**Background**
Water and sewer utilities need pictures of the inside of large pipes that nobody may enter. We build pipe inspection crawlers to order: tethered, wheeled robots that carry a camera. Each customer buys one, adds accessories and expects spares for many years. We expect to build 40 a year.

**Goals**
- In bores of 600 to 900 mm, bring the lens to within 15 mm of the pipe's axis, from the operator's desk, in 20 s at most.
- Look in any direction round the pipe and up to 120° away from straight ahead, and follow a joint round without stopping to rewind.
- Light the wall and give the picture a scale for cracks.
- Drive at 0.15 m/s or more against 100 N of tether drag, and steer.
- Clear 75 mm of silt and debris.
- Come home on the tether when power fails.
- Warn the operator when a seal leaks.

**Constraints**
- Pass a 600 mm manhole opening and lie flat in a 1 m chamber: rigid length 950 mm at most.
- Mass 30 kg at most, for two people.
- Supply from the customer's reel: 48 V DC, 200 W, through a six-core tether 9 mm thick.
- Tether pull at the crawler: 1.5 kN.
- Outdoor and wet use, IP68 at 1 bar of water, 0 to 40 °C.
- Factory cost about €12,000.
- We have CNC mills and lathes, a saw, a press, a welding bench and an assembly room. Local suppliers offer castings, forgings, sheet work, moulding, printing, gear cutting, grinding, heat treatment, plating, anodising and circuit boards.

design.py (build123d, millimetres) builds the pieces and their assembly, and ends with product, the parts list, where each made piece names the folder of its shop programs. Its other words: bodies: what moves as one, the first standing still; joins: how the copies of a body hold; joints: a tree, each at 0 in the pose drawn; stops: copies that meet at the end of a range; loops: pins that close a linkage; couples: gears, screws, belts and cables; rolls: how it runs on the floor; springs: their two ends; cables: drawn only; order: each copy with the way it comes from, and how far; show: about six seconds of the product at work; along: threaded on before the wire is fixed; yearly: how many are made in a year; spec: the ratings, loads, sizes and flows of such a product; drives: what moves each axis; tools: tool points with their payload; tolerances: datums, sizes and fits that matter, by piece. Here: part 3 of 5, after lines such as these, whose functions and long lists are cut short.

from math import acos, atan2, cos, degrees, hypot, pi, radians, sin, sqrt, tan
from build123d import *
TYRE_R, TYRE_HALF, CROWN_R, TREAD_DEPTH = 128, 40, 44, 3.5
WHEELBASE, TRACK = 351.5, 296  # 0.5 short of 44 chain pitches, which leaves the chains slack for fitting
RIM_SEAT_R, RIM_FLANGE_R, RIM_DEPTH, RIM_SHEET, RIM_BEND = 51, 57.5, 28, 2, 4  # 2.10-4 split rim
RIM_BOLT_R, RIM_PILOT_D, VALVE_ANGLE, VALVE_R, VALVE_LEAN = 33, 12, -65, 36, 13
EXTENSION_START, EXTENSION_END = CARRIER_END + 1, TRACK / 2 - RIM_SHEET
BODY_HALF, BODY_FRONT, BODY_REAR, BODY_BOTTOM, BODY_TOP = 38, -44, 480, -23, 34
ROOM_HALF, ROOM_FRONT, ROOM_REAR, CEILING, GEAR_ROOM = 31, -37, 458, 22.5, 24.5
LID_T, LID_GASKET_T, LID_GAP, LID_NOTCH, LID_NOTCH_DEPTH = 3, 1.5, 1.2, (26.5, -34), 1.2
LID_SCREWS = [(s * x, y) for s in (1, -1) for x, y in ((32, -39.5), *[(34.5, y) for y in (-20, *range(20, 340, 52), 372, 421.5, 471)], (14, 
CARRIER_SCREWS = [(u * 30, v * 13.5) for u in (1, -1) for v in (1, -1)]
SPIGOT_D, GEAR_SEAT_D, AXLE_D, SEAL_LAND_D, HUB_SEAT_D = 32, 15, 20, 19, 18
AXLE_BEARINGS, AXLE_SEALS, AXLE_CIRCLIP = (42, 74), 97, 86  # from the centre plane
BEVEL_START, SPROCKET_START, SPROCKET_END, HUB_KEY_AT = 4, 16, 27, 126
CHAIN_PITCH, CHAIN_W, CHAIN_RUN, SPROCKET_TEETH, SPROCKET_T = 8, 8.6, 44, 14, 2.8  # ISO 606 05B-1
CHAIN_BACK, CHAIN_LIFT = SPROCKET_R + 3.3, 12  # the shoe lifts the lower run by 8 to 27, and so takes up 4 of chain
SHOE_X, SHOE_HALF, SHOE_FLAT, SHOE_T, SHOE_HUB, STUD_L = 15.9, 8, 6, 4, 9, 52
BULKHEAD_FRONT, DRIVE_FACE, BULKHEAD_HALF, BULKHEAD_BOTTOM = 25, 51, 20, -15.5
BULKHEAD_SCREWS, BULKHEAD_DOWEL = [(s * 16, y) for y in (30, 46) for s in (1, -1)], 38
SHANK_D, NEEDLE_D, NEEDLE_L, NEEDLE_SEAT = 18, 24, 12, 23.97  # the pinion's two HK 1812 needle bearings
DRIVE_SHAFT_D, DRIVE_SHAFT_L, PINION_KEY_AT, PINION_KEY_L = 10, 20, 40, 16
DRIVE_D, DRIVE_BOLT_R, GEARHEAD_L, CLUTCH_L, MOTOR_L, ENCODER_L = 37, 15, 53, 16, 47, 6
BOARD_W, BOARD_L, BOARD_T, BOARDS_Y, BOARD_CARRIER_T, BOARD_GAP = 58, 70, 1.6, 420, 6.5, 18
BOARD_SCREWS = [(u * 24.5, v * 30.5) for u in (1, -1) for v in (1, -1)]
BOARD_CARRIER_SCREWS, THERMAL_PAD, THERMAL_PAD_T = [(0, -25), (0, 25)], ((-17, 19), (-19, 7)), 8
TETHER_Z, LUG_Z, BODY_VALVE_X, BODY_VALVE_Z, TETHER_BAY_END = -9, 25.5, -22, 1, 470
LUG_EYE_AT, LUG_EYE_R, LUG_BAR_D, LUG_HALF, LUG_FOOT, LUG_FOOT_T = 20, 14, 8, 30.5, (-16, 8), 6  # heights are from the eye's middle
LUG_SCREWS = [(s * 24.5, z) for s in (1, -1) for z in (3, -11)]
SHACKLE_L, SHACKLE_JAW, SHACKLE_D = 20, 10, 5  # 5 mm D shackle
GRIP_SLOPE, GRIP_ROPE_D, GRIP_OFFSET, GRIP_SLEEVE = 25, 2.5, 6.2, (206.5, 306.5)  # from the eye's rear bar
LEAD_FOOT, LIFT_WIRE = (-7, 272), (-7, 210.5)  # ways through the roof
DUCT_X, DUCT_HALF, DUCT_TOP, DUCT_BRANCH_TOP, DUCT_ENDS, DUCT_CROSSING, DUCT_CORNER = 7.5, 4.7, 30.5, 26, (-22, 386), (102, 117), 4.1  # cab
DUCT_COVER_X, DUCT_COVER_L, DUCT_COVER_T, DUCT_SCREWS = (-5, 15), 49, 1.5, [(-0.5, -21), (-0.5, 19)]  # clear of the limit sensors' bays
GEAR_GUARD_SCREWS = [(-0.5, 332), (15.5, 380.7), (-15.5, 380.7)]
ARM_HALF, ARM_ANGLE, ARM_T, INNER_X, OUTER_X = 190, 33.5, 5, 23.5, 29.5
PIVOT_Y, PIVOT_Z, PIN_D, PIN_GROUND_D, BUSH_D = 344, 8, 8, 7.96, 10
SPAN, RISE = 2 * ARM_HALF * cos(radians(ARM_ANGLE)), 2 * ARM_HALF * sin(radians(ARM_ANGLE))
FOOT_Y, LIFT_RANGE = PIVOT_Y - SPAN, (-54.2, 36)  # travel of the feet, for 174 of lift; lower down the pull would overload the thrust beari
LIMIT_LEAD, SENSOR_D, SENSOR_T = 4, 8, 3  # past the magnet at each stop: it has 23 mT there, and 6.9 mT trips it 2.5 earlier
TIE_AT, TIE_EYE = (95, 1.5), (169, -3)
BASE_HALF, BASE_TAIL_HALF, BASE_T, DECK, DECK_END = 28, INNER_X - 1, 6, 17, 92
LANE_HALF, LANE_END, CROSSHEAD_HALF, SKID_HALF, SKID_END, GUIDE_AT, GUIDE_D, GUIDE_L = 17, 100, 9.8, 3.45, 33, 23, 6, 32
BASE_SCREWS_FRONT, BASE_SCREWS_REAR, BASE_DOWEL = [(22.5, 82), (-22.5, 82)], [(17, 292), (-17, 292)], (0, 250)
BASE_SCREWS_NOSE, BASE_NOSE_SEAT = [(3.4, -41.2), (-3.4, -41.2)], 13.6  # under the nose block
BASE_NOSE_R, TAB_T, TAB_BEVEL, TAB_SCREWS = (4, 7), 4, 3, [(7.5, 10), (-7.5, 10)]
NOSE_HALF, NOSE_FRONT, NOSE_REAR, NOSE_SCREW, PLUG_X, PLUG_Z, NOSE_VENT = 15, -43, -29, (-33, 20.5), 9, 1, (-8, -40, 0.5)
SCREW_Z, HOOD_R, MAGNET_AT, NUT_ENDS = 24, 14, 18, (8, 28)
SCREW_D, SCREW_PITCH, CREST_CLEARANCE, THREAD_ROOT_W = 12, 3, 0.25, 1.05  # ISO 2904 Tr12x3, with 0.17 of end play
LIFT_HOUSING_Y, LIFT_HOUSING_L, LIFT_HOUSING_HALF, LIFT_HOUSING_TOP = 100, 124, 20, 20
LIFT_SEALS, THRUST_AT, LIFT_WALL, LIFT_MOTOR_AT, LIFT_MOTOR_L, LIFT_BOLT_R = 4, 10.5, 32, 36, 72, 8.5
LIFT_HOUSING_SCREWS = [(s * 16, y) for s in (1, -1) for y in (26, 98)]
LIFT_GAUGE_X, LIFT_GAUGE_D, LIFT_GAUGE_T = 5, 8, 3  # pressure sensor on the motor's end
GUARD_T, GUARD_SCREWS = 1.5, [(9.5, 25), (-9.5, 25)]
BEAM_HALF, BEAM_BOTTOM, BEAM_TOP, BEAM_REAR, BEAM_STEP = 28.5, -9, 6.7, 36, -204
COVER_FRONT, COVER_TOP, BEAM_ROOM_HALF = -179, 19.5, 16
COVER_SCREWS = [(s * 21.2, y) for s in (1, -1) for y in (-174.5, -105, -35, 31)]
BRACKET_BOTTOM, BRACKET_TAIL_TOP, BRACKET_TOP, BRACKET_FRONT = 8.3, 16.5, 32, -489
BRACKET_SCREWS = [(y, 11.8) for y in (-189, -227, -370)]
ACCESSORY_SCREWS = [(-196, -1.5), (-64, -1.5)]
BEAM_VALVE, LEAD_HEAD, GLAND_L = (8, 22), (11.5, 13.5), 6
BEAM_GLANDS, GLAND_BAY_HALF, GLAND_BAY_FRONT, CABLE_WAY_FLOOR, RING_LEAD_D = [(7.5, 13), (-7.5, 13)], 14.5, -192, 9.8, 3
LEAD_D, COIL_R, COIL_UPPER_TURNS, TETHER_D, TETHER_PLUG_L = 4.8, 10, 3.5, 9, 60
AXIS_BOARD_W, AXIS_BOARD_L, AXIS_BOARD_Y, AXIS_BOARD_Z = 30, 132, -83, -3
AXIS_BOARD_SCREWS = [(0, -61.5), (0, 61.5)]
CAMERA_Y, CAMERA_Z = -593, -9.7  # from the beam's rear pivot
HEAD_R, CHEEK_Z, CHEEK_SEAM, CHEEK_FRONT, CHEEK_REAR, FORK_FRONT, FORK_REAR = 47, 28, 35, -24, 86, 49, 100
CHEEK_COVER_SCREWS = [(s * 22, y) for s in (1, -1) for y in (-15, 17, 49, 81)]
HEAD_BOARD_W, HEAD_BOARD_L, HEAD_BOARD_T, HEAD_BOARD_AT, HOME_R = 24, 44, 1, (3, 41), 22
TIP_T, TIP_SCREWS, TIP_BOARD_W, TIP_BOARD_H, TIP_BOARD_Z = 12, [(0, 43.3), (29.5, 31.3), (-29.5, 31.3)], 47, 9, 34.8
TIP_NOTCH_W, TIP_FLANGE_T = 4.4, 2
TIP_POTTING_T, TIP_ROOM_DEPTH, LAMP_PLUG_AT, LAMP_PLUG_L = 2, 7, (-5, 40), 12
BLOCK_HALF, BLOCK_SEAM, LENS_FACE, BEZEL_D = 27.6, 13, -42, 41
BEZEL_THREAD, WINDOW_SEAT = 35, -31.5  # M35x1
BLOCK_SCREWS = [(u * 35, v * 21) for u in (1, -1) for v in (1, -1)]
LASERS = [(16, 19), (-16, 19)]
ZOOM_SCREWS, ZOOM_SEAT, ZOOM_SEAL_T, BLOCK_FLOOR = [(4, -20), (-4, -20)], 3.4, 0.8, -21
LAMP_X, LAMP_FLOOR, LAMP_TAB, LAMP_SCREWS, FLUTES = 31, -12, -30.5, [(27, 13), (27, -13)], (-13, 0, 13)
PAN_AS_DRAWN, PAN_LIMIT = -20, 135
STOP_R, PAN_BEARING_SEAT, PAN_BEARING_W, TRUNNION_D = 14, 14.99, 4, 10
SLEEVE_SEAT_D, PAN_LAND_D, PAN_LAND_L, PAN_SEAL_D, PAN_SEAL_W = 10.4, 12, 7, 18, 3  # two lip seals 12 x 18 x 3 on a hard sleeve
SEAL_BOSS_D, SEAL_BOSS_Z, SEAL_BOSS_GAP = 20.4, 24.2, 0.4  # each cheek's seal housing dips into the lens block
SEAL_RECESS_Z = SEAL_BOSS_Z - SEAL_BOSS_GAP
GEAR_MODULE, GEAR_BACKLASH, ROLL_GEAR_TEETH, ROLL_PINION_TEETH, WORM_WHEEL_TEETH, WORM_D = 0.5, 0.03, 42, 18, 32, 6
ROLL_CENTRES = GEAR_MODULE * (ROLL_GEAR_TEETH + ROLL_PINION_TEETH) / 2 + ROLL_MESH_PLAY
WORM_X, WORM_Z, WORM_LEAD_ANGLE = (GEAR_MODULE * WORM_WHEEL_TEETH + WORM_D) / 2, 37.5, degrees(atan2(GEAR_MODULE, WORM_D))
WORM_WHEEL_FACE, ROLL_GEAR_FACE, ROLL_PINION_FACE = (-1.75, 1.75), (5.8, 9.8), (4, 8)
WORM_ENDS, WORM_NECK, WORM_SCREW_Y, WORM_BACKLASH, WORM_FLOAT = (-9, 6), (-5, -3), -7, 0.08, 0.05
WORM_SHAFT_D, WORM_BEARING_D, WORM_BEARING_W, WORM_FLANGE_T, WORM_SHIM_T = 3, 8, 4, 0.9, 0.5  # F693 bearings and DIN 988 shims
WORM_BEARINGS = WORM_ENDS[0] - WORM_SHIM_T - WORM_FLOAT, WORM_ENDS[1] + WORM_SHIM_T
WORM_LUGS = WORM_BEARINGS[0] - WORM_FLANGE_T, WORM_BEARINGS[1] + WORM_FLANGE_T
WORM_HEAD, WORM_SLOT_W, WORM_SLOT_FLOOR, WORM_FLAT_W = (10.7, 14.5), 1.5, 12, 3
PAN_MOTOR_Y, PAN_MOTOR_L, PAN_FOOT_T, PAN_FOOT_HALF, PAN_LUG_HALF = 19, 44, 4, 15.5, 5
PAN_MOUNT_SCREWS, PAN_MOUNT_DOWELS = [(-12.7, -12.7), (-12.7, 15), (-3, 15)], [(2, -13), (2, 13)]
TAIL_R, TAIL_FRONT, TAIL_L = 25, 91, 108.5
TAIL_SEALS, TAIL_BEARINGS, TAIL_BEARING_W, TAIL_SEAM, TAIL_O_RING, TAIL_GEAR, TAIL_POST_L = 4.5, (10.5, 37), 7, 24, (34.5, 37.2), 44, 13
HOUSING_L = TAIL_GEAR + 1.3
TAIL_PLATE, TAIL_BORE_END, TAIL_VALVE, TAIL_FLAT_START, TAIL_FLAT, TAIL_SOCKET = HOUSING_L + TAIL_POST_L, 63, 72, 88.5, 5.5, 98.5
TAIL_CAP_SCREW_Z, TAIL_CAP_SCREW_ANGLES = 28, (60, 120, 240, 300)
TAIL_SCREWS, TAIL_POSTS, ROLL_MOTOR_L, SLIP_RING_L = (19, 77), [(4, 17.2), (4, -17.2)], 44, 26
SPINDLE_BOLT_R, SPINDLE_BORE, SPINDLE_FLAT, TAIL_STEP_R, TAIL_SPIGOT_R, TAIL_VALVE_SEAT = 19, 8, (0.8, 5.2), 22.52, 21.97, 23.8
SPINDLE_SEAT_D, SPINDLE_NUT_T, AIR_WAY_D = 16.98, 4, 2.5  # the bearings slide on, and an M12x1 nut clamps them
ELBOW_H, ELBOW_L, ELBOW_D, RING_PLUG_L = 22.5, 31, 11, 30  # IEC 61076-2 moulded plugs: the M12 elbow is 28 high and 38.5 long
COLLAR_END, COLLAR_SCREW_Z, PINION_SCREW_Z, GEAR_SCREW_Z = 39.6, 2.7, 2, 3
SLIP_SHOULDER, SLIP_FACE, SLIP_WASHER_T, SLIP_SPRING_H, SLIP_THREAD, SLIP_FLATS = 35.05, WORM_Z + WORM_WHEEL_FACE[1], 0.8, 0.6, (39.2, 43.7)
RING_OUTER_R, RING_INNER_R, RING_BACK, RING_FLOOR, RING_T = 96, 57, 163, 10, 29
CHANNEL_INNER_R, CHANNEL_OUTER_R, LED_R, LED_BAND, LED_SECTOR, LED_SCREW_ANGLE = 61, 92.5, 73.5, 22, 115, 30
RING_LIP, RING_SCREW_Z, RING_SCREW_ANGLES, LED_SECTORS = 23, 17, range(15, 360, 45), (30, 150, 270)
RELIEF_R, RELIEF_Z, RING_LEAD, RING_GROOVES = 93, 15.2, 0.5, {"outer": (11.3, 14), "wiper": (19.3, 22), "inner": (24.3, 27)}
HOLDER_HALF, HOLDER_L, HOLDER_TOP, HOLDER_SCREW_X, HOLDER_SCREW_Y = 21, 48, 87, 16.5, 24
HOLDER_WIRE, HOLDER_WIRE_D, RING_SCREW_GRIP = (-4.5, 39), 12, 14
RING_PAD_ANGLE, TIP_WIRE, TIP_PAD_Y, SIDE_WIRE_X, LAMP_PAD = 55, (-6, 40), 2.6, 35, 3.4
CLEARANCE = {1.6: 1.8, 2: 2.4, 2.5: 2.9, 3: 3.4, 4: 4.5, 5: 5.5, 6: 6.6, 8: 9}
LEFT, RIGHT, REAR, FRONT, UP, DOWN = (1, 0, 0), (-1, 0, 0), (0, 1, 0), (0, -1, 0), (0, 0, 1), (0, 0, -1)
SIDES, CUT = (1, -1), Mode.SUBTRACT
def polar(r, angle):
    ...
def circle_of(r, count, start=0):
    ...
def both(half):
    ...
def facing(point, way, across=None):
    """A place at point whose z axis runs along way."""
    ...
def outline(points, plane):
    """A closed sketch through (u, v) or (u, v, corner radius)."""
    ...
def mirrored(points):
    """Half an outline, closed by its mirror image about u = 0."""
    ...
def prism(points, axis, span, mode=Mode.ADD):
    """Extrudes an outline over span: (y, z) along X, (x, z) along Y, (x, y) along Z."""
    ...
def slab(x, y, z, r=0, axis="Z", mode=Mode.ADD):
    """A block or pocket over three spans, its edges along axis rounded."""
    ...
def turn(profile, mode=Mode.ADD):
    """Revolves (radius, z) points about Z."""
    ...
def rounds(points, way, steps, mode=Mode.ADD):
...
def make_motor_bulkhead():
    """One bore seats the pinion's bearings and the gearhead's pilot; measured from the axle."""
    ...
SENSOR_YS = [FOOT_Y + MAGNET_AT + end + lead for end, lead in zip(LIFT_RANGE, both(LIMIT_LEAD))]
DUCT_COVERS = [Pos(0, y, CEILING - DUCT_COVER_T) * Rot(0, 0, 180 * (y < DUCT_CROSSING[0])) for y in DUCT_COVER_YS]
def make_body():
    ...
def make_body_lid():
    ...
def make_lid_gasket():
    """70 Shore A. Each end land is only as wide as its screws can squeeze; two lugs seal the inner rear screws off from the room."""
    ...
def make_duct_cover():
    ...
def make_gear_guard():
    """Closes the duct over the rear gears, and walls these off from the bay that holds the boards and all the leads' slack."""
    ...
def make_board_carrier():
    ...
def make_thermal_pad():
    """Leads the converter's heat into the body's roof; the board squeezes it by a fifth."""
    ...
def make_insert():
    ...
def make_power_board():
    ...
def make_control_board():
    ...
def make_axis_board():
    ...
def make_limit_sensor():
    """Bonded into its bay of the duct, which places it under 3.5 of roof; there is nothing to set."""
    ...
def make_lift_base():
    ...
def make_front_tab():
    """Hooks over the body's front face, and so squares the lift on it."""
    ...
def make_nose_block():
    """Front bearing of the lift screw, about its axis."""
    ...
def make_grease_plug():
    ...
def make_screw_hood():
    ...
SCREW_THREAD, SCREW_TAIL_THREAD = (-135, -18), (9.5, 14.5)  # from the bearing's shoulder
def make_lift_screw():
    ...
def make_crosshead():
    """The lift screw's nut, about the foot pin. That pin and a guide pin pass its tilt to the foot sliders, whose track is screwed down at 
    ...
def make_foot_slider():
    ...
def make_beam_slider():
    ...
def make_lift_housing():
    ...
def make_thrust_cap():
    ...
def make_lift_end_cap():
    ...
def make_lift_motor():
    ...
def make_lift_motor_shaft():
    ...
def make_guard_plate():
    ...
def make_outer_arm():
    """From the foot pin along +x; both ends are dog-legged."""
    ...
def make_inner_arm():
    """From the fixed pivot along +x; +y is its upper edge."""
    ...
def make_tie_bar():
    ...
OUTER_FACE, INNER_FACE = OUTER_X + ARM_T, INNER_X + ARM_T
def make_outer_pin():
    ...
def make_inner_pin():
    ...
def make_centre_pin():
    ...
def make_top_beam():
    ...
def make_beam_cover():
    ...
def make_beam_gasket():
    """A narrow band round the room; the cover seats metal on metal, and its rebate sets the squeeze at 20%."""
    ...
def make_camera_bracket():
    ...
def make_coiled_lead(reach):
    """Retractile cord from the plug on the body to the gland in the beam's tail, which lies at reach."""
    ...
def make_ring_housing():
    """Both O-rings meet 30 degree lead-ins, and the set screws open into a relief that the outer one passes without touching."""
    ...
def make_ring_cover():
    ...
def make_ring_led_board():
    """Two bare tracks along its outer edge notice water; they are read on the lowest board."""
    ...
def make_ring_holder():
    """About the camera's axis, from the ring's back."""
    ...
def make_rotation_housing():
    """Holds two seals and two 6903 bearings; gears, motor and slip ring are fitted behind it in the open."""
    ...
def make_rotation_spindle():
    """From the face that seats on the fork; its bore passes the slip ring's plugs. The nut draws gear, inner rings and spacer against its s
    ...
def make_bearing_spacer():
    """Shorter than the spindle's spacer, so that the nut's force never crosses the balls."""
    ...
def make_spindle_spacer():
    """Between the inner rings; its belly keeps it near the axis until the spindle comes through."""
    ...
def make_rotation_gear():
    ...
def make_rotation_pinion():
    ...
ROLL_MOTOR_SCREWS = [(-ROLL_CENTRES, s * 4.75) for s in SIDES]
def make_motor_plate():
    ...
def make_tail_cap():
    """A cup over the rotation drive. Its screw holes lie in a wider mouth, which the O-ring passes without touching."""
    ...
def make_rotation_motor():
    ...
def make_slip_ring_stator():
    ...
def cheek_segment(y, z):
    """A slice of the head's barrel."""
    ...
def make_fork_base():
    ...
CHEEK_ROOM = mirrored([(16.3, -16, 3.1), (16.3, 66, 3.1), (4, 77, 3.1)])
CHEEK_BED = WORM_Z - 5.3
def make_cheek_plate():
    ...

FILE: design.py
def make_cheek_cover():
    with BuildPart() as part:
        floor = CHEEK_SEAM
        cheek_segment((CHEEK_FRONT, CHEEK_REAR - 0.1), (floor, HEAD_R + 1))  # parted from the fork's rim
        prism(CHEEK_ROOM, "Z", (floor, WORM_Z + 5.3), CUT)
        holes([(0, 0, floor)], UP, plain(16, SLIP_THREAD[1] + 0.6 - floor))
        holes([(*p, HEAD_R) for p in CHEEK_COVER_SCREWS], DOWN, counterbored(2.5, HEAD_R - floor - 2, HEAD_R - floor))
        holes([(TIP_SCREWS[0][0], CHEEK_FRONT, TIP_SCREWS[0][1])], REAR, tapped(2, 5))
        holes([(TIP_WIRE[0], CHEEK_FRONT, TIP_WIRE[1])], REAR, plain(3, 8))  # for the seal of the lamp's lead
    return part.part


def tip_recess(depth, half, mode):
    """The room behind a tip lamp's cover, with a bay in which the lead passes the board's edge."""
    span = CHEEK_FRONT - depth, CHEEK_FRONT
    slab(both(half), span, [TIP_BOARD_Z + v for v in both(TIP_BOARD_H / 2 + 0.4)], 4.4, "Y", mode)
    rounds([(TIP_WIRE[0], CHEEK_FRONT, TIP_WIRE[1])], FRONT, plain(4, depth), mode)


def make_tip_lamp_cover():
    """Its board lies on two ledges and is potted into it on the bench, so the lamp is a sealed unit that only its screws hold."""
    with BuildPart() as part:
        front = CHEEK_FRONT - TIP_T
        revolve(outline([(0, front), (HEAD_R - 2.5, front, 6), (HEAD_R, CHEEK_FRONT), (0, CHEEK_FRONT)], Plane.XY), Axis.Y)
        slab(both(HEAD_R), (front, CHEEK_FRONT), (CHEEK_Z, HEAD_R + 1), mode=Mode.INTERSECT)
        tip_recess(TIP_POTTING_T + BOARD_T, TIP_BOARD_W / 2 + 0.4, CUT)
        tip_recess(TIP_ROOM_DEPTH, TIP_BOARD_W / 2 - 1.2, CUT)
        with BuildSketch(Plane.XZ.offset(-front)):  # the screws' seats are open to the rim
            for x, z in TIP_SCREWS:
                with Locations(Pos(x, z) * Rot(0, 0, degrees(atan2(z, x))) * Pos(TIP_NOTCH_W / 2, 0)):
                    SlotCenterToCenter(TIP_NOTCH_W, TIP_NOTCH_W)
        extrude(amount=TIP_T - TIP_FLANGE_T, dir=REAR, mode=CUT)
        holes([(x, front, z) for x, z in TIP_SCREWS], REAR, plain(CLEARANCE[2], TIP_T))
    return part.part


def make_tip_potting():
    """Poured behind the board once that is bonded in all round. It seals the lamp, and leads its heat into the cheek at 5 K a watt."""
    with BuildPart() as part:
        tip_recess(TIP_POTTING_T, TIP_BOARD_W / 2 + 0.4, Mode.ADD)
        holes([(TIP_WIRE[0], CHEEK_FRONT, TIP_WIRE[1])], FRONT, plain(1.2, TIP_POTTING_T))
    return part.part


def make_lamp_plug():
    """In-line plug in its socket; it parts the upper lamp's lead when that cheek is opened."""
    with BuildPart() as part:
        slab(both(2.8), (-3, LAMP_PLUG_L / 2), (0, 4))
        slab(both(2.1), (-LAMP_PLUG_L / 2, -3), (0.4, 3.6))
    return part.part


def make_tip_led_board():
    with BuildPart() as part:
        slab(both(TIP_BOARD_W / 2), both(TIP_BOARD_H / 2), (0, BOARD_T), 4)
    return part.part


def make_pan_motor_mount():
    """A dowelled frame round the worm wheel. Its two lugs are reamed in line for the worm's bearings, and the motor screws into the rear one."""
    with BuildPart() as part:
        half, front, (near, far) = PAN_FOOT_HALF, WORM_BEARINGS[0] - WORM_BEARING_W, [WORM_X + u for u in both(PAN_LUG_HALF)]
        height = [WORM_Z + v for v in both(PAN_LUG_HALF)]
        slab((-half, near), (-half, PAN_MOTOR_Y), (CHEEK_SEAM, CHEEK_SEAM + PAN_FOOT_T))
        slab((near, far), (-half, PAN_MOTOR_Y), height)
        opening = [(far, WORM_LUGS[0]), (-9.2, WORM_LUGS[0], 9), (-9.2, 9.2, 9), (3.5, 9.2, 4), (near - 0.2, WORM_LUGS[1]), (far, WORM_LUGS[1])]
        plan = [(-half, -half, 2.8), (3, -half), (near - 0.8, front, 2.1), (far, front), *opening, (far, PAN_MOTOR_Y), (-half, PAN_MOTOR_Y, 2.8)]
        prism(plan, "Z", height, Mode.INTERSECT)
        holes([(WORM_X, front, WORM_Z)], REAR, plain(WORM_BEARING_D, WORM_HEAD[1] - front))
        holes([(WORM_X, PAN_MOTOR_Y, WORM_Z)], FRONT, plain(7, PAN_MOTOR_Y - WORM_HEAD[1]))  # M7x0.5
        holes([(*p, CHEEK_SEAM) for p in PAN_MOUNT_SCREWS], UP, plain(CLEARANCE[2.5], PAN_FOOT_T))
        holes([(*PAN_MOUNT_DOWELS[0], CHEEK_SEAM)], UP, plain(2, PAN_FOOT_T))
        x, y = PAN_MOUNT_DOWELS[1]
        slab((x - 1.01, x + 1.01), (y - 1.5, y + 1.5), height, 0.95, mode=CUT)  # the second dowel only clocks the frame
    return part.part


def make_worm_bearing_ring():
    """Flanged outer ring."""
    with BuildPart() as part:
        r = WORM_BEARING_D / 2
        turn([(3.3, 0), (4.75, 0), (4.75, WORM_FLANGE_T), (r, WORM_FLANGE_T), (r, WORM_BEARING_W - 0.15), (r - 0.15, WORM_BEARING_W), (3.3, WORM_BEARING_W)])
    return part.part


def make_worm_shaft():
    """Slides through both bearings and the worm. The motor's tang floats in its slot, and so passes torque only."""
    with BuildPart() as part:
        r, tip, (neck, end) = WORM_SHAFT_D / 2 - 0.01, WORM_BEARINGS[0] - WORM_BEARING_W, WORM_HEAD
        turn([(0, tip), (r - 0.3, tip), (r, tip + 0.3), (r, neck), (2.5, neck), (2.5, end), (0, end)])
        slab(both(2), (-2, -1), [WORM_SCREW_Y + v for v in both(WORM_FLAT_W / 2)], mode=CUT)
        slab(both(3), both(WORM_SLOT_W / 2), (WORM_SLOT_FLOOR, end), mode=CUT)
    return part.part


def make_pan_motor_shaft():
    with BuildPart() as part:
        tip = WORM_SLOT_FLOOR + 0.3 - PAN_MOTOR_Y
        rounds([(0, 0, tip)], UP, plain(3, 5 - tip))
        for s in SIDES:
            slab(both(2), sorted((s * (WORM_SLOT_W / 2 - 0.1), s * 2)), (tip, -4), mode=CUT)
    return part.part


def make_pan_motor():
    with BuildPart() as part:
        turn([(1.6, -4), (3.5, -4), (3.5, 0), (5, 0), (5, PAN_MOTOR_L), (0, PAN_MOTOR_L), (0, 5), (1.6, 5)])
    return part.part

def make_pan_worm():
    """One start, right hand; a groove faces -x at z = 0."""
    with BuildPart() as part:
        lead, r, flank = pi * GEAR_MODULE, WORM_D / 2, tan(radians(20))
        tip, root, bore, (start, end) = r + GEAR_MODULE, r - 1.25 * GEAR_MODULE, WORM_SHAFT_D / 2, WORM_ENDS
        turn([(bore, start), (tip, start), *groove(tip, root - 0.1, *WORM_NECK), (tip, end), (bore, end)])
        gap = [(-u, s * (lead / 4 + (u - r) * flank)) for s in SIDES for u in (root, tip + 0.1)[::s]]
        one_turn = sweep(outline(gap, Plane.XZ), Rot(0, 0, 180) * Edge.make_helix(lead, lead, r), is_frenet=True, mode=Mode.PRIVATE)
        for k in range(-3, 4):
            with Locations(Pos(0, 0, (k + 0.5) * lead) * Rot(0, 0, 180)):
                add(one_turn, mode=CUT)
        holes([(0, -tip, WORM_SCREW_Y)], REAR, plain(2, 3))
    return part.part


def make_pan_wheel():
    """About the middle of its teeth. A disc spring clamps it with 290 N between the trunnion's shoulder and a keyed washer, so that it slips at 0.5 N m."""
    with BuildPart() as part:
        low, high = WORM_WHEEL_FACE
        twist = degrees(high * tan(radians(WORM_LEAD_ANGLE)) / (GEAR_MODULE * WORM_WHEEL_TEETH / 2))
        loft([gear_outline(WORM_WHEEL_TEETH, z, a, backlash=WORM_BACKLASH) for z, a in ((low, -twist), (high, twist))], ruled=True)
        rounds([(0, 0, 0)], DOWN, plain(11.5, WORM_Z - SLIP_SHOULDER))
        holes([(0, 0, high)], DOWN, plain(12, 0.3))  # the washer bears on the rim alone
        Hole(4)
    return part.part


def make_clutch_washer():
    """Keyed by the trunnion's flats, so that spring and nut never turn with the wheel."""
    with BuildPart() as part:
        with BuildSketch() as bore:
            Circle(3.1)
            Rectangle(SLIP_FLATS + 0.2, 7, mode=Mode.INTERSECT)
        rounds([(0, 0, 0)], UP, plain(14.5, SLIP_WASHER_T))
        extrude(bore.sketch, SLIP_WASHER_T, mode=CUT)
    return part.part


def make_head_board():
    with BuildPart() as part:
        slab(both(HEAD_BOARD_W / 2), both(HEAD_BOARD_L / 2), (0, HEAD_BOARD_T), 2)
    return part.part


def make_pan_collar():
    with BuildPart() as part:
        turn([(4, 0), (5.75, 0), (5.75, 0.8), (6.5, 0.8), (6.5, 4.6), (4, 4.6)])
        holes([(6.5, 0, COLLAR_SCREW_Z)], RIGHT, plain(2, 3.5))
    return part.part


# ================================================================ lens block: it looks along -y
BLOCK_ROOMS = mirrored([(22, -22.5, 5.2), (22, -8, 8), (39, -8, 5.2), (39, 8, 5.2), (22, 8, 8), (22, 22.5, 5.2)])  # what the O-ring runs round


def make_lens_block():
    recess = make_ring(SLEEVE_SEAT_D, SEAL_BOSS_D + 2 * SEAL_BOSS_GAP, BLOCK_HALF - SEAL_RECESS_Z)
    with BuildPart() as part:
        Sphere(HEAD_R, rotation=(0, 0, 90))
        slab(both(HEAD_R + 1), (LENS_FACE, BLOCK_SEAM), both(BLOCK_HALF), mode=Mode.INTERSECT)
        start, end = SLIP_THREAD  # the upper trunnion ends in M6; the lower one is hollow
        foot = [(SLEEVE_SEAT_D, 0), (SLEEVE_SEAT_D, SEAL_RECESS_Z + PAN_LAND_L - 0.6), (TRUNNION_D, SEAL_RECESS_Z + PAN_LAND_L)]
        rounds([(0, 0, 0)], UP, [*foot, (TRUNNION_D, SLIP_SHOULDER - 0.3), (9.4, SLIP_SHOULDER), (7.97, SLIP_SHOULDER), (7.97, start - 1.6), (7.4, start - 1.3),
                                 (4.6, start - 1.3), (4.6, start), (6, start), (6, end - 0.4), (5.2, end)])
        rounds([(0, 0, 0)], DOWN, [*foot, (TRUNNION_D, CHEEK_SEAM - 0.5), (9.4, CHEEK_SEAM - 0.2), (7.97, CHEEK_SEAM - 0.2), (7.97, COLLAR_END - 0.3), (7.4, COLLAR_END)])
        slab((-5, -3.5), both(4), (-COLLAR_END, 3.6 - COLLAR_END), mode=CUT)
        room = [(22, BLOCK_FLOOR, 5.2), (22, 22.5, 5.2), (7, 22.5, 5.2), (7, 16, 1)]
        prism(mirrored(room), "Y", (-29, BLOCK_SEAM), CUT)
        slab(both(39), (-6, BLOCK_SEAM), both(8), 5.2, "Y", CUT)
        cord_groove(BLOCK_ROOMS, Plane.XZ.offset(-BLOCK_SEAM), FRONT)
        holes([(0, 0, -COLLAR_END)], UP, plain(5, COLLAR_END + BLOCK_FLOOR))
        with Locations(*[facing((0, 0, s * SEAL_RECESS_Z), (0, 0, s)) for s in SIDES]):
            add(recess, mode=CUT)
        deep = WINDOW_SEAT - LENS_FACE
        holes([(0, LENS_FACE, 0)], REAR, [(BEZEL_D, 0), (BEZEL_D, 2), (BEZEL_THREAD, 2), (BEZEL_THREAD, 8.9), (BEZEL_THREAD - 1, 8.9), (BEZEL_THREAD - 1, deep), (27, deep), (27, 14)])
        holes([(x, LENS_FACE, z) for x, z in LASERS], REAR, plain(5.1, 14))
        holes([(*p, BLOCK_HALF) for p in ZOOM_SCREWS], DOWN, [(5.5, 0), (5.5, ZOOM_SEAT), (CLEARANCE[2], ZOOM_SEAT), (CLEARANCE[2], 12)])  # seats of the bonded seals
        holes([(x, BLOCK_SEAM, z) for x, z in BLOCK_SCREWS], FRONT, tapped(3, 7))
        holes([(0, -STOP_R, BLOCK_HALF)], DOWN, plain(2, 4.4))
        for s in SIDES:
            slab(sorted((s * SLIP_FLATS / 2, s * 4)), both(4), SLIP_THREAD, mode=CUT)
            slab(sorted((s * LAMP_X, s * HEAD_R)), (-HEAD_R, LAMP_FLOOR), both(HEAD_R), mode=CUT)
            slab(sorted((s * 23, s * HEAD_R)), (-HEAD_R, LAMP_TAB), both(17.5), 4.2, "Y", CUT)
            holes([(s * x, LAMP_TAB, z) for x, z in LAMP_SCREWS], REAR, tapped(2, 5))
            holes([(s * SIDE_WIRE_X, LAMP_FLOOR, 0)], REAR, plain(3, 7))
    return part.part


def make_trunnion_sleeve():
    """The pan seals' land: hardened, ground, and bonded tight to the trunnion. A worn one is warmed and drawn off."""
    with BuildPart() as part:
        bore, r = SLEEVE_SEAT_D / 2 + 0.05, PAN_LAND_D / 2
        turn([(bore, 0), (r, 0), (r, PAN_LAND_L - 0.8), (r - 0.3, PAN_LAND_L), (bore, PAN_LAND_L)])
    return part.part


def make_lens_block_back():
    with BuildPart() as part:
        face = BLOCK_SEAM
        Sphere(HEAD_R, rotation=(0, 0, -90))
        slab(both(HEAD_R), (face, HEAD_R - 1), both(BLOCK_HALF), mode=Mode.INTERSECT)
        slab(both(22), (face, 33), both(20), 6.2, "Y", CUT)
        holes([(0, HOME_R, -BLOCK_HALF)], UP, plain(6.1, 3.2))  # for the home magnet
        holes([(x, HEAD_R, z) for x, z in BLOCK_SCREWS], FRONT, counterbored(3, HEAD_R - face - 4, HEAD_R))
    return part.part


def make_lens_bezel():
    with BuildPart() as part:
        r, crest, root = BEZEL_D / 2 - 0.1, BEZEL_THREAD / 2, BEZEL_THREAD / 2 - 0.7
        turn([(18.5, 0), (r, 0), (r, 2), (root, 2), (root, 3.6), (crest, 3.6), (crest, 6.6), (root, 7.3), (13.5, 7.3), (13.5, 6.3), (15.8, 0.8)])
        slab(both(r + 1), both(0.6), (0, 1), mode=CUT)  # slots for a ring key
    return part.part


def make_zoom_module():
    with BuildPart() as part:
        slab(both(20.7), (-26, 28), both(16), 3, "Y")
        rounds([(0, -22, 0)], FRONT, [(29, 0), (29, 6), (26, 6), (26, 9)])
        holes([(0, -31, 0)], REAR, [(23, 0), (19, 2)])
        holes([(x, y, 16) for x, y in ZOOM_SCREWS], DOWN, plain(2, 4))
    return part.part


def make_side_lamp_cover():
    with BuildPart() as room:
        Sphere(HEAD_R - 1.5, rotation=(0, 0, 90))
        slab((LAMP_X + 1.3, HEAD_R), (-24, 0), both(HEAD_R), mode=Mode.INTERSECT)
    with BuildPart() as flutes:
        for z in FLUTES:
            with Locations((0, 0, z)):
                Torus(sqrt((HEAD_R + 1.5) ** 2 - z ** 2), 2)
        slab((LAMP_X, 2 * HEAD_R), (-22, LAMP_FLOOR), both(HEAD_R), mode=Mode.INTERSECT)
    with BuildPart() as part:
        slab((LAMP_X + 0.1, HEAD_R), (-HEAD_R, LAMP_FLOOR), both(BLOCK_HALF - 0.3))
        slab((23.3, 40), (LAMP_TAB - 2, LAMP_TAB), both(17.2), 4, "Y")
        Sphere(HEAD_R, rotation=(0, 0, 90), mode=Mode.INTERSECT)
        add(room.part & Box(100, 100, 2 * BLOCK_HALF - 3.6, mode=Mode.PRIVATE), mode=CUT)
        add(flutes.part, mode=CUT)
        holes([(x, LAMP_TAB, z) for x, z in LAMP_SCREWS], FRONT, plain(CLEARANCE[2], 3))
    return part.part


def make_side_led_board():
    with BuildPart() as part:
        prism([(32.7, -22, 1), (37, -22, 1), (42.5, -9, 1), (42.5, 9, 1), (37, 22, 1), (32.7, 22, 1)], "Z", (0, BOARD_T))
        slab((LAMP_X, SIDE_WIRE_X + 1.1), both(1.1), (0, BOARD_T), 1, mode=CUT)  # the lead comes through to its pads
    return part.part


# ================================================================ places
CHASSIS = Pos(0, 0, TYRE_R)
LIFT = CHASSIS * Pos(0, 0, BODY_TOP)
FOOT, REAR_PIVOT = LIFT * Pos(0, FOOT_Y, PIVOT_Z), LIFT * Pos(0, PIVOT_Y, PIVOT_Z)
CROSSING, BEAM, BEAM_SLIDE = FOOT * Pos(0, SPAN / 2, RISE / 2), REAR_PIVOT * Pos(0, 0, RISE), FOOT * Pos(0, 0, RISE)
LIFT_DRIVE = LIFT * Pos(0, LIFT_HOUSING_Y, SCREW_Z)
LIFT_AXIS = LIFT_DRIVE * facing((0, 0, 0), REAR, LEFT)
LIFT_SCREW = LIFT_AXIS * Rot(0, 0, 180 - 360 * (FOOT_Y + NUT_ENDS[0] - LIFT_HOUSING_Y - THRUST_AT - SCREW_THREAD[0]) / SCREW_PITCH)
LIFT_CAPS = [LIFT_AXIS, LIFT_DRIVE * facing((0, LIFT_HOUSING_L, 0), FRONT, LEFT)]
HEAD = BEAM * Pos(0, CAMERA_Y, CAMERA_Z)
TAIL = HEAD * facing((0, TAIL_FRONT, 0), REAR, UP)
SPINDLE = HEAD * facing((0, CHEEK_REAR, 0), REAR, UP)
ROLL_MOTOR = TAIL * Pos(-ROLL_CENTRES, 0, TAIL_PLATE + 3)
ROLL_SHAFT = ROLL_MOTOR * Rot(0, 0, 180 / ROLL_PINION_TEETH)
ROLL_PINION = ROLL_SHAFT * Pos(0, 0, -15.55)
RING = HEAD * facing((0, RING_BACK, 0), FRONT, LEFT)
CHEEKS = [HEAD, HEAD * Rot(0, 180, 0)]
WORM = HEAD * facing((WORM_X, 0, WORM_Z), REAR, LEFT)
WORM_SEATS = [WORM * facing((0, 0, y), way) for y, way in zip(WORM_BEARINGS, (DOWN, UP))]
BLOCK = HEAD * Rot(0, 0, PAN_AS_DRAWN)
BLOCK_SIDES = [BLOCK, BLOCK * Rot(0, 180, 0)]

TOOTH = 360 / SPROCKET_TEETH
WHEELS = {"left front wheel": (1, 0, 0), "right rear wheel": (-1, WHEELBASE, 0), "left rear wheel": (1, WHEELBASE, 10 * TOOTH), "right front wheel": (-1, 0, 2 * TOOTH)}
AXLES = [CHASSIS * facing((0, y, 0), (s, 0, 0), (0, s, 0)) * Rot(0, 0, turned) for s, y, turned in WHEELS.values()]
GEAR_STARTS = [BEVEL_START] * 2 + [SPROCKET_START] * 2
RIMS = [axle * Pos(0, 0, TRACK / 2) * Rot(0, 0, VALVE_ANGLE) for axle in AXLES]
VALVE = facing((VALVE_R, 0, 0), VALVE_WAY)
DRIVE_BAYS = [CHASSIS, CHASSIS * Pos(0, WHEELBASE, 0) * Rot(0, 0, 180)]
DRIVES = [bay * facing((0, 0, 0), REAR, LEFT) for bay in DRIVE_BAYS]
BOARDS = CHASSIS * facing((0, BOARDS_Y, CEILING), DOWN, LEFT)
POWER_BOARD, CONTROL_BOARD = BOARDS * Pos(0, 0, BOARD_CARRIER_T), BOARDS * Pos(0, 0, BOARD_CARRIER_T + BOARD_T + BOARD_GAP)
AXIS_BOARD = BEAM * Pos(0, AXIS_BOARD_Y, AXIS_BOARD_Z)
LID = CHASSIS * Pos(0, 0, BODY_BOTTOM - LID_GAP - LID_T)
LEAD_SOCKET, LEAD_GLAND = LIFT * Pos(*LEAD_FOOT, 0), BEAM * facing((LEAD_HEAD[0], BEAM_REAR, LEAD_HEAD[1]), REAR, LEFT)
LEAD_PLUG = LEAD_SOCKET * facing((0, 0, 3), UP, REAR)
LEAD_ENDS = [(LEAD_PLUG * Pos(ELBOW_L, 0, ELBOW_H)).position, (LEAD_GLAND * Pos(0, 0, GLAND_L)).position]
TETHER = CHASSIS * facing((0, BODY_REAR, TETHER_Z), REAR, LEFT)
LIMIT_SENSORS = [CHASSIS * Pos(0, y, DUCT_TOP - SENSOR_T) for y in SENSOR_YS]
LUG = CHASSIS * Pos(0, BODY_REAR, LUG_Z)
GRIP = LUG * facing((0, LUG_EYE_AT + LUG_EYE_R, 0), (0, *polar(1, -GRIP_SLOPE)), LEFT)
SHACKLE = GRIP * Pos(0, 0, -(LUG_BAR_D + SHACKLE_D) / 2)
PINS = [(place * facing((face, 0, 0), (face, 0, 0)), grip) for place, face, grip in (
    (FOOT, OUTER_FACE, 2 * OUTER_FACE), (BEAM, OUTER_FACE, 2 * OUTER_FACE), (REAR_PIVOT, INNER_FACE, 2 * INNER_FACE), (BEAM_SLIDE, INNER_FACE, 2 * INNER_FACE),
    (CROSSING, OUTER_FACE, OUTER_FACE - INNER_X), (CROSSING, -OUTER_FACE, OUTER_FACE - INNER_X))]
SHOES = [bay * Pos(SHOE_X, WHEELBASE / 2, CHAIN_LIFT - CHAIN_BACK) for bay in DRIVE_BAYS]
CARRIERS = [CHASSIS * facing((s * BODY_HALF, y, 0), (s, 0, 0), (0, -s, 0)) for s, y, _ in WHEELS.values()]
LIFT_SOCKET, CAMERA_SOCKET, RING_SOCKET = LIFT * Pos(*LIFT_WIRE, 0), TAIL * facing((TAIL_FLAT, 0, TAIL_SOCKET), LEFT, UP), RING * facing((0, LED_R, 0), DOWN, LEFT)
CAMERA_GLAND, RING_GLAND = (BEAM * facing((x, COVER_FRONT, z), FRONT, LEFT) for x, z in BEAM_GLANDS)
HEAD_BOARD, LAMP_PLUG = CHEEKS[1] * Pos(*HEAD_BOARD_AT, CHEEK_BED), HEAD * Pos(*LAMP_PLUG_AT, CHEEK_BED)


def each(piece, frames, places=(Location(),)):
    """A copy of piece at every place in every frame."""
    return [frame * place * piece for frame in (frames if isinstance(frames, list) else [frames]) for place in places]


def along(*heights):
    return [Pos(0, 0, z) for z in heights]


def back_to_back(z):
    """Two lip seals: one keeps the air in, the other the water out."""
    return [facing((0, 0, z), way) for way in (DOWN, UP)]


def on_z(points, z, way=UP):
    return [facing((x, y, z), way) for x, y in points]


def on_y(points, y, way):
    return [facing((x, y, z), way, LEFT) for x, z in points]


def on_both_sides(points, half):
    return [facing((s * half, y, z), (s, 0, 0)) for s in SIDES for y, z in points]


if __name__ == "__main__":
    assembly = Compound(children=[
        CHASSIS * make_body(),  # Body-1
        LID * make_body_lid(),  # Body lid-1
        LID * Pos(0, 0, LID_T - (LID_GASKET_T - LID_GAP) / 2) * make_lid_gasket(),  # Lid gasket-1
        *each(make_cap_screw(3, 10), LID, [facing((x, y, LID_NOTCH_DEPTH * (y < LID_NOTCH[1])), DOWN) for x, y in LID_SCREWS]),  # Lid screw, thread lock
        *each(make_bearing_carrier(), CARRIERS),  # Bearing carrier
        *each(make_cap_screw(5, 25), CARRIERS, on_z(CARRIER_SCREWS, 18.5)),  # Carrier screw, thread seal
        *each(make_o_ring(28, 2), AXLES, along(BODY_HALF - 3.35)),  # Carrier O-ring
        *each(make_ring(27.6, 42, 12), AXLES, along(*AXLE_BEARINGS)),  # Axle bearing outer ring
        *each(make_ring(20, 27, 12), AXLES, along(*AXLE_BEARINGS)),  # Axle bearing inner ring
        *each(make_circlip(38, 44, 0.8, 4), AXLES, along(AXLE_CIRCLIP + 0.1)),  # Carrier circlip
        *each(make_lip_seal(SEAL_LAND_D, 42, 7), AXLES, back_to_back(AXLE_SEALS)),  # Axle seal
        *each(make_driven_axle(), AXLES[:2]),  # Driven axle
        *each(make_chain_axle(), AXLES[2:]),  # Chain axle
        *each(make_key(5, 22), AXLES[:2], [Pos(GEAR_SEAT_D / 2 - 3, 0, (BEVEL_START + SPROCKET_END) / 2)]),  # Bevel key
        *each(make_key(5, 10), AXLES[2:], [Pos(GEAR_SEAT_D / 2 - 3, 0, (SPROCKET_START + SPROCKET_END) / 2)]),  # Sprocket key
        *each(make_key(6, 28), AXLES, [Pos(HUB_SEAT_D / 2 - 3.5, 0, HUB_KEY_AT)]),  # Hub key
        *each(make_circlip(14.3, 19, 1, 3), [axle * Pos(0, 0, z - 1.15) for axle, z in zip(AXLES, GEAR_STARTS)]),  # Axle circlip
        *each(make_sprocket(), AXLES, along(SPROCKET_START)),  # Sprocket
        *each(make_chain(), CHASSIS, [facing((s * (SPROCKET_END - SPROCKET_T / 2), WHEELBASE / 2, 0), LEFT, REAR) for s in SIDES]),  # Chain
        *each(make_chain_shoe(), SHOES),  # Chain shoe
        *each(make_stud(5, STUD_L), DRIVE_BAYS, on_z([(SHOE_X, WHEELBASE / 2)], BODY_BOTTOM, DOWN)),  # Shoe stud, thread lock
        *each(make_nut(5, 8, 4.7), SHOES, [Pos(0, 0, SHOE_HUB), facing((0, 0, -SHOE_T), DOWN)]),  # Shoe nut, thread lock
        *each(make_bevel_wheel(), AXLES[:2]),  # Bevel wheel
        *each(make_bevel_pinion(), DRIVES),  # Bevel pinion
        *each(make_ring(SHANK_D + 0.03, NEEDLE_D, NEEDLE_L), DRIVES, along(BULKHEAD_FRONT, BULKHEAD_FRONT + NEEDLE_L)),  # Pinion bearing
        *each(make_motor_bulkhead(), DRIVE_BAYS),  # Motor bulkhead
        *each(make_cap_screw(4, 45), DRIVE_BAYS, on_z(BULKHEAD_SCREWS, BULKHEAD_BOTTOM, DOWN)),  # Bulkhead screw, thread lock
        *each(make_disc(3, 8), DRIVE_BAYS, on_z([(0, BULKHEAD_DOWEL)], CEILING - 3.5)),  # Bulkhead dowel
        *each(make_drive_gearhead(), DRIVES, along(DRIVE_FACE)),  # Drive gearhead
        *each(make_disc(DRIVE_D - 2, CLUTCH_L, 0.5), DRIVES, along(DRIVE_FACE + GEARHEAD_L)),  # Drive clutch
        *each(make_disc(DRIVE_D - 1, MOTOR_L, 0.5), DRIVES, along(DRIVE_FACE + GEARHEAD_L + CLUTCH_L)),  # Drive motor
        *each(make_disc(20, ENCODER_L, 0.5), DRIVES, along(DRIVE_FACE + GEARHEAD_L + CLUTCH_L + MOTOR_L)),  # Drive encoder
        *each(make_drive_shaft(), DRIVES, along(DRIVE_FACE)),  # Drive shaft
        *each(make_key(3, PINION_KEY_L), DRIVES, [Pos(DRIVE_SHAFT_D / 2 - 1.8, 0, PINION_KEY_AT)]),  # Pinion key
        *each(make_button_screw(3, 30), DRIVES, on_z(circle_of(DRIVE_BOLT_R, 4, 45), BULKHEAD_FRONT, DOWN)),  # Gearhead screw, thread lock
        *each(make_axle_extension(), AXLES, along(EXTENSION_START)),  # Axle extension
        *each(make_rim_half(), RIMS, [Location(), Rot(180, 0, 0)]),  # Rim half
        *each(make_tyre(), RIMS),  # Tyre
        *each(make_inner_tube(), RIMS),  # Inner tube
        *each(make_tyre_valve(), RIMS),  # Tyre valve
        *each(make_valve_cap(), RIMS, [VALVE * Pos(0, 0, 20)]),  # Valve cap
        *each(make_cap_screw(6, 12), RIMS, on_z(circle_of(RIM_BOLT_R, 4, 45), RIM_SHEET)),  # Rim bolt, thread lock
        *each(make_nut(6, 10, 5.2), RIMS, on_z(circle_of(RIM_BOLT_R, 4, 45), -RIM_SHEET, DOWN)),  # Rim nut
        *each(make_ring(6.4, 12, 1.6), RIMS, on_z(circle_of(RIM_BOLT_R, 2, 90), RIM_SHEET)),  # Wheel washer
        *each(make_cap_screw(6, 16), RIMS, on_z(circle_of(RIM_BOLT_R, 2, 90), RIM_SHEET + 1.6)),  # Wheel screw, thread lock
        *each(make_ring(8.4, 16, 1.6), RIMS, along(RIM_SHEET)),  # Axle washer
        *each(make_cap_screw(8, 16), RIMS, along(RIM_SHEET + 1.6)),  # Axle end screw, thread lock

        BOARDS * make_board_carrier(),  # Board carrier-1
        *each(make_sunk_screw(3, 10), BOARDS, on_z(BOARD_CARRIER_SCREWS, 3.5)),  # Board carrier screw
        *each(make_insert(), POWER_BOARD, on_z(BOARD_SCREWS, 0)),  # Carrier insert
        BOARDS * Pos(0, 0, BOARD_CARRIER_T / 2) * make_thermal_pad(),  # Thermal pad-1
        POWER_BOARD * make_power_board(),  # Power board-1
        *each(make_standoff(BOARD_GAP), POWER_BOARD, on_z(BOARD_SCREWS, BOARD_T)),  # Board standoff
        CONTROL_BOARD * make_control_board(),  # Control board-1
        *each(make_cap_screw(3, 8), CONTROL_BOARD, on_z(BOARD_SCREWS, BOARD_T)),  # Board screw
        *each(make_limit_sensor(), LIMIT_SENSORS),  # Lift limit sensor
        *each(make_duct_cover(), CHASSIS, DUCT_COVERS),  # Duct cover
        CHASSIS * make_gear_guard(),  # Gear guard-1
        *each(make_button_screw(3, 6), CHASSIS, [cover * p for cover in DUCT_COVERS for p in on_z(DUCT_SCREWS, 0, DOWN)] + on_z(GEAR_GUARD_SCREWS, CEILING - DUCT_COVER_T, DOWN)),  # Duct screw, thread lock
        TETHER * make_socket(16, 8),  # Tether socket-1
        TETHER * Pos(0, 0, 3) * make_plug(16, TETHER_PLUG_L, TETHER_D),  # Tether plug-1
        LUG * make_towing_lug(),  # Towing lug-1
        *each(make_cap_screw(5, 16), LUG, on_y(LUG_SCREWS, LUG_FOOT_T, REAR)),  # Lug screw, thread lock
        SHACKLE * make_shackle(),  # Tether shackle-1
        SHACKLE * make_shackle_pin(),  # Shackle pin, thread lock-1
        GRIP * make_tether_grip(),  # Tether grip-1
        *each(make_fill_valve(), [CHASSIS * facing((BODY_VALVE_X, BODY_REAR, BODY_VALVE_Z), REAR), LIFT_CAPS[1] * facing((0, 0, -3), DOWN),
                                  BEAM * Pos(*BEAM_VALVE, COVER_TOP), TAIL * facing((0, -TAIL_VALVE_SEAT, TAIL_VALVE), FRONT)]),  # Fill valve
        LEAD_SOCKET * make_socket(12, 8),  # Lead socket-1
        LEAD_PLUG * make_elbow_plug(),  # Lead plug-1
        Pos(LEAD_ENDS[0]) * make_coiled_lead(LEAD_ENDS[1] - LEAD_ENDS[0]),  # Coiled lead-1

        LIFT * make_lift_base(),  # Lift base-1
        *each(make_cap_screw(5, 16), LIFT, on_z(BASE_SCREWS_FRONT, 9.7)),  # Base front screw, thread lock
        *each(make_cap_screw(5, 12), LIFT, on_z(BASE_SCREWS_REAR, BASE_T)),  # Base rear screw, thread lock
        *each(make_cap_screw(3, 20), LIFT, on_z(BASE_SCREWS_NOSE, BASE_NOSE_SEAT)),  # Base nose screw, thread lock
        LIFT * Pos(*BASE_DOWEL, -4.5) * make_disc(3, 10),  # Base dowel-1
        LIFT_SOCKET * make_lift_socket(),  # Lift socket-1
        LIFT_SOCKET * make_lift_plug(),  # Lift plug-1
        LIFT * Pos(0, BODY_FRONT, 0) * make_front_tab(),  # Front tab-1
        *each(make_cap_screw(2.5, 6), LIFT, on_y(TAB_SCREWS, BODY_FRONT - 1.4, FRONT)),  # Tab screw
        LIFT * Pos(0, 0, SCREW_Z) * make_nose_block(),  # Nose block-1

        *each(make_sunk_screw(2.5, 12), LIFT, on_both_sides([NOSE_SCREW], 22)),  # Nose screw
        LIFT * facing((PLUG_X, NOSE_FRONT, SCREW_Z + PLUG_Z), FRONT, (1, 0, 1)) * make_grease_plug(),  # Grease plug-1
        LIFT * Pos(0, 0, SCREW_Z) * facing(NOSE_VENT, FRONT) * make_cap_screw(3, 6),  # Vent screw-1
        LIFT * facing((0, NOSE_REAR + 0.2, SCREW_Z), REAR, LEFT) * make_screw_hood(),  # Screw hood-1
        LIFT_DRIVE * make_lift_housing(),  # Lift housing-1
        *each(make_sunk_screw(4, 12), LIFT_DRIVE, on_z(LIFT_HOUSING_SCREWS, -SCREW_Z, DOWN)),  # Lift housing screw, thread lock
        LIFT_CAPS[0] * make_thrust_cap(),  # Thrust cap-1
        LIFT_CAPS[1] * make_lift_end_cap(),  # Lift end cap-1
        *each(make_o_ring(28, 2), LIFT_CAPS, along(1.4)),  # Lift cap O-ring
        *each(make_lip_seal(SCREW_D, 19, 5), LIFT_AXIS, back_to_back(LIFT_SEALS)),  # Lift screw seal
        LIFT_AXIS * Pos(0, 0, THRUST_AT) * make_ring(15.7, 26, 8),  # Thrust bearing outer ring-1
        LIFT_AXIS * Pos(0, 0, THRUST_AT) * make_ring(10, 15.1, 8),  # Thrust bearing inner ring-1
        LIFT_SCREW * Pos(0, 0, THRUST_AT) * make_lift_screw(),  # Lift screw-1
        LIFT_AXIS * Pos(0, 0, THRUST_AT + 8) * make_nut(10, 16, 5),  # Thrust nut, thread lock-1
        LIFT_AXIS * Pos(0, 0, LIFT_MOTOR_AT) * make_lift_motor(),  # Lift motor-1
        LIFT_SCREW * Pos(0, 0, LIFT_MOTOR_AT) * make_lift_motor_shaft(),  # Lift motor shaft-1
        LIFT_AXIS * Pos(LIFT_GAUGE_X, 0, LIFT_MOTOR_AT + LIFT_MOTOR_L) * make_disc(LIFT_GAUGE_D, LIFT_GAUGE_T),  # Lift pressure sensor-1
        *each(make_cap_screw(2.5, 8), LIFT_AXIS, on_z(circle_of(LIFT_BOLT_R, 4, 45), LIFT_WALL, DOWN)),  # Lift motor screw, thread lock
        LIFT_DRIVE * Pos(0, 0, LIFT_HOUSING_TOP) * make_guard_plate(),  # Guard plate-1
        *each(make_button_screw(4, 8), LIFT_DRIVE, on_z(GUARD_SCREWS, LIFT_HOUSING_TOP + GUARD_T)),  # Guard screw
        FOOT * make_crosshead(),  # Crosshead nut-1
        FOOT * Pos(0, MAGNET_AT, -7.4) * make_disc(6, 3),  # Limit magnet-1
        *each(make_foot_slider(), FOOT, [Pos(s * (CROSSHEAD_HALF + LANE_HALF) / 2, 0, 0) for s in SIDES]),  # Foot slider
        FOOT * facing((-GUIDE_L / 2, GUIDE_AT, 0), LEFT) * make_disc(GUIDE_D, GUIDE_L, 0.6),  # Guide pin-1
        BEAM_SLIDE * Rot(180, 0, 0) * make_beam_slider(),  # Beam slider-1
        *each(make_outer_arm(), FOOT, [facing((x, 0, 0), LEFT, (0, SPAN, RISE)) for x in (OUTER_X, -OUTER_FACE)]),  # Outer arm
        *each(make_inner_arm(), REAR_PIVOT, [facing((x, 0, 0), RIGHT, (0, -SPAN, RISE)) for x in (INNER_FACE, -INNER_X)]),  # Inner arm
        REAR_PIVOT * facing((0, 0, 0), RIGHT, (0, -SPAN, RISE)) * Pos(*TIE_AT, 0) * make_tie_bar(),  # Tie bar-1
        *each(make_outer_pin(), [place for place, _ in PINS[:2]]),  # Outer pin
        *each(make_inner_pin(), [place for place, _ in PINS[2:4]]),  # Inner pin
        *each(make_centre_pin(), [place for place, _ in PINS[4:]]),  # Centre pin
        *each(make_circlip(6, 12, 0.7, 5.26), [place * Pos(0, 0, -grip - 1.025) for place, grip in PINS]),  # Pin clip
        *each(make_pivot_bush(), [f * p for f, x in ((REAR_PIVOT, BASE_TAIL_HALF), (CROSSING, INNER_FACE), (BEAM, BEAM_HALF)) for p in on_both_sides([(0, 0)], x)]),  # Pivot bush

        BEAM * make_top_beam(),  # Top beam-1
        BEAM * make_beam_cover(),  # Beam cover-1
        BEAM * Pos(0, 0, BEAM_TOP - 0.1) * make_beam_gasket(),  # Beam gasket-1
        *each(make_cap_screw(3, 16), BEAM, on_z(COVER_SCREWS, BEAM_BOTTOM + 4, DOWN)),  # Beam cover screw
        *each(make_sunk_screw(3, 6), BEAM, on_both_sides(ACCESSORY_SCREWS, BEAM_HALF)),  # Accessory screw
        AXIS_BOARD * make_axis_board(),  # Axis board-1
        *each(make_cap_screw(2.5, 5), AXIS_BOARD, on_z(AXIS_BOARD_SCREWS, BOARD_T)),  # Axis board screw
        *each(make_gland(LEAD_D), [LEAD_GLAND, CAMERA_GLAND]),  # Lead gland
        RING_GLAND * make_gland(RING_LEAD_D),  # Ring lead gland-1
        BEAM * make_camera_bracket(),  # Camera bracket-1
        *each(make_sunk_screw(2.5, 10), BEAM, on_both_sides(BRACKET_SCREWS, BEAM_HALF)),  # Bracket screw, thread lock

        RING * make_ring_housing(),  # Ring housing-1
        RING * make_ring_cover(),  # Ring cover-1
        RING * Pos(0, 0, sum(RING_GROOVES["outer"]) / 2) * make_o_ring(181, 2),  # Ring outer O-ring-1
        RING * Pos(0, 0, sum(RING_GROOVES["wiper"]) / 2) * make_o_ring(182, 2),  # Ring wiper O-ring-1
        RING * Pos(0, 0, sum(RING_GROOVES["inner"]) / 2) * make_o_ring(122, 2),  # Ring inner O-ring-1
        RING_SOCKET * make_socket(8, 6),  # Ring socket-1
        RING_SOCKET * Pos(0, 0, 3) * make_plug(8, RING_PLUG_L, RING_LEAD_D),  # Ring plug-1
        *each(make_set_screw(3, 4), RING, [Rot(0, 0, a) * facing((95.7, 0, RING_SCREW_Z), LEFT) for a in RING_SCREW_ANGLES]),  # Ring set screw
        *each(make_ring_led_board(), RING, [Rot(0, 0, a) * Pos(0, 0, RING_FLOOR) for a in LED_SECTORS]),  # Ring LED board
        *each(make_cap_screw(2.5, 6), RING, on_z([polar(LED_R, a + s * LED_SCREW_ANGLE) for a in LED_SECTORS for s in SIDES], RING_FLOOR + BOARD_T)),  # Ring board screw
        HEAD * Pos(0, RING_BACK, 0) * make_ring_holder(),  # Ring holder-1
        *each(make_cap_screw(3, 20), RING, on_z([(s * HOLDER_SCREW_X, LED_R) for s in SIDES], -RING_SCREW_GRIP, DOWN)),  # Ring screw, thread seal
        *each(make_cap_screw(3, 30), BEAM, on_z([(s * HOLDER_SCREW_X, CAMERA_Y + RING_BACK + HOLDER_SCREW_Y) for s in SIDES], BRACKET_TOP + 24)),  # Holder screw

        TAIL * make_rotation_housing(),  # Rotation housing-1
        *each(make_cap_screw(4, 16), BEAM, on_z([(0, CAMERA_Y + TAIL_FRONT + TAIL_SCREWS[0])], BRACKET_TOP - 6)),  # Camera front screw, thread lock
        *each(make_cap_screw(4, 16), BEAM, on_z([(0, CAMERA_Y + TAIL_FRONT + TAIL_SCREWS[1])], BRACKET_TOP - 6)),  # Camera rear screw, thread lock
        *each(make_lip_seal(24, 32, 4), TAIL, back_to_back(TAIL_SEALS)),  # Spindle seal
        TAIL * Pos(0, 0, TAIL_BEARINGS[0] - 0.95) * make_circlip(27.6, 31.4, 0.8, 4),  # Spindle circlip-1
        *each(make_ring(21.8, 30, TAIL_BEARING_W), TAIL, along(*TAIL_BEARINGS)),  # Spindle bearing outer ring
        *each(make_ring(17, 21.2, TAIL_BEARING_W), TAIL, along(*TAIL_BEARINGS)),  # Spindle bearing inner ring
        TAIL * Pos(0, 0, TAIL_BEARINGS[0] + TAIL_BEARING_W) * make_bearing_spacer(),  # Bearing spacer-1
        TAIL * Pos(0, 0, TAIL_BEARINGS[0] + TAIL_BEARING_W) * make_spindle_spacer(),  # Spindle spacer-1
        SPINDLE * make_rotation_spindle(),  # Rotation spindle-1
        SPINDLE * Pos(0, 0, -2.65) * make_o_ring(26, 2),  # Spindle O-ring-1
        *each(make_sunk_screw(3, 10), SPINDLE, on_z(circle_of(SPINDLE_BOLT_R, 4, 45), 4)),  # Spindle screw, thread lock
        TAIL * Pos(0, 0, TAIL_GEAR) * make_rotation_gear(),  # Rotation gear-1
        TAIL * Pos(0, 0, TAIL_GEAR + ROLL_GEAR_FACE[1]) * make_nut(12, 16, SPINDLE_NUT_T),  # Spindle nut, thread lock-1
        TAIL * facing((0, -9.5, TAIL_GEAR + GEAR_SCREW_Z), FRONT) * make_set_screw(3, 4),  # Gear set screw, thread lock-1
        ROLL_PINION * make_rotation_pinion(),  # Rotation pinion-1
        TAIL * Pos(0, 0, TAIL_PLATE) * make_motor_plate(),  # Motor plate-1
        ROLL_MOTOR * make_rotation_motor(),  # Rotation motor-1
        ROLL_SHAFT * make_motor_shaft(3, 15, 5),  # Rotation motor shaft-1
        *each(make_cap_screw(1.6, 6), TAIL, on_z(ROLL_MOTOR_SCREWS, TAIL_PLATE, DOWN)),  # Rotation motor screw, thread lock
        TAIL * Pos(0, 0, TAIL_PLATE) * make_slip_ring_stator(),  # Slip ring stator-1
        TAIL * Pos(0, 0, TAIL_PLATE - 8) * make_disc(5.95, 20),  # Slip ring rotor-1
        TAIL * Pos(0, 0, TAIL_PLATE - 8) * make_ring(5.8, SPINDLE_BORE + 0.2, 5),  # Slip ring coupling-1
        *each(make_standoff(TAIL_POST_L), TAIL, on_z(TAIL_POSTS, HOUSING_L)),  # Tail standoff
        *each(make_sunk_screw(3, 8), TAIL, on_z(TAIL_POSTS, TAIL_PLATE + 3)),  # Motor plate screw
        TAIL * make_tail_cap(),  # Tail cap-1
        TAIL * Pos(0, 0, sum(TAIL_O_RING) / 2) * make_o_ring(40, 2),  # Tail cap O-ring-1
        *each(make_sunk_screw(2.5, 6), TAIL, [Rot(0, 0, a) * facing((TAIL_R, 0, TAIL_CAP_SCREW_Z), LEFT) for a in TAIL_CAP_SCREW_ANGLES]),  # Tail cap screw
        CAMERA_SOCKET * make_socket(12, 6),  # Camera socket-1
        CAMERA_SOCKET * Pos(0, 0, 3) * make_elbow_plug(),  # Camera plug-1

        HEAD * make_fork_base(),  # Fork base-1
        *each(make_cheek_plate(), CHEEKS),  # Cheek plate
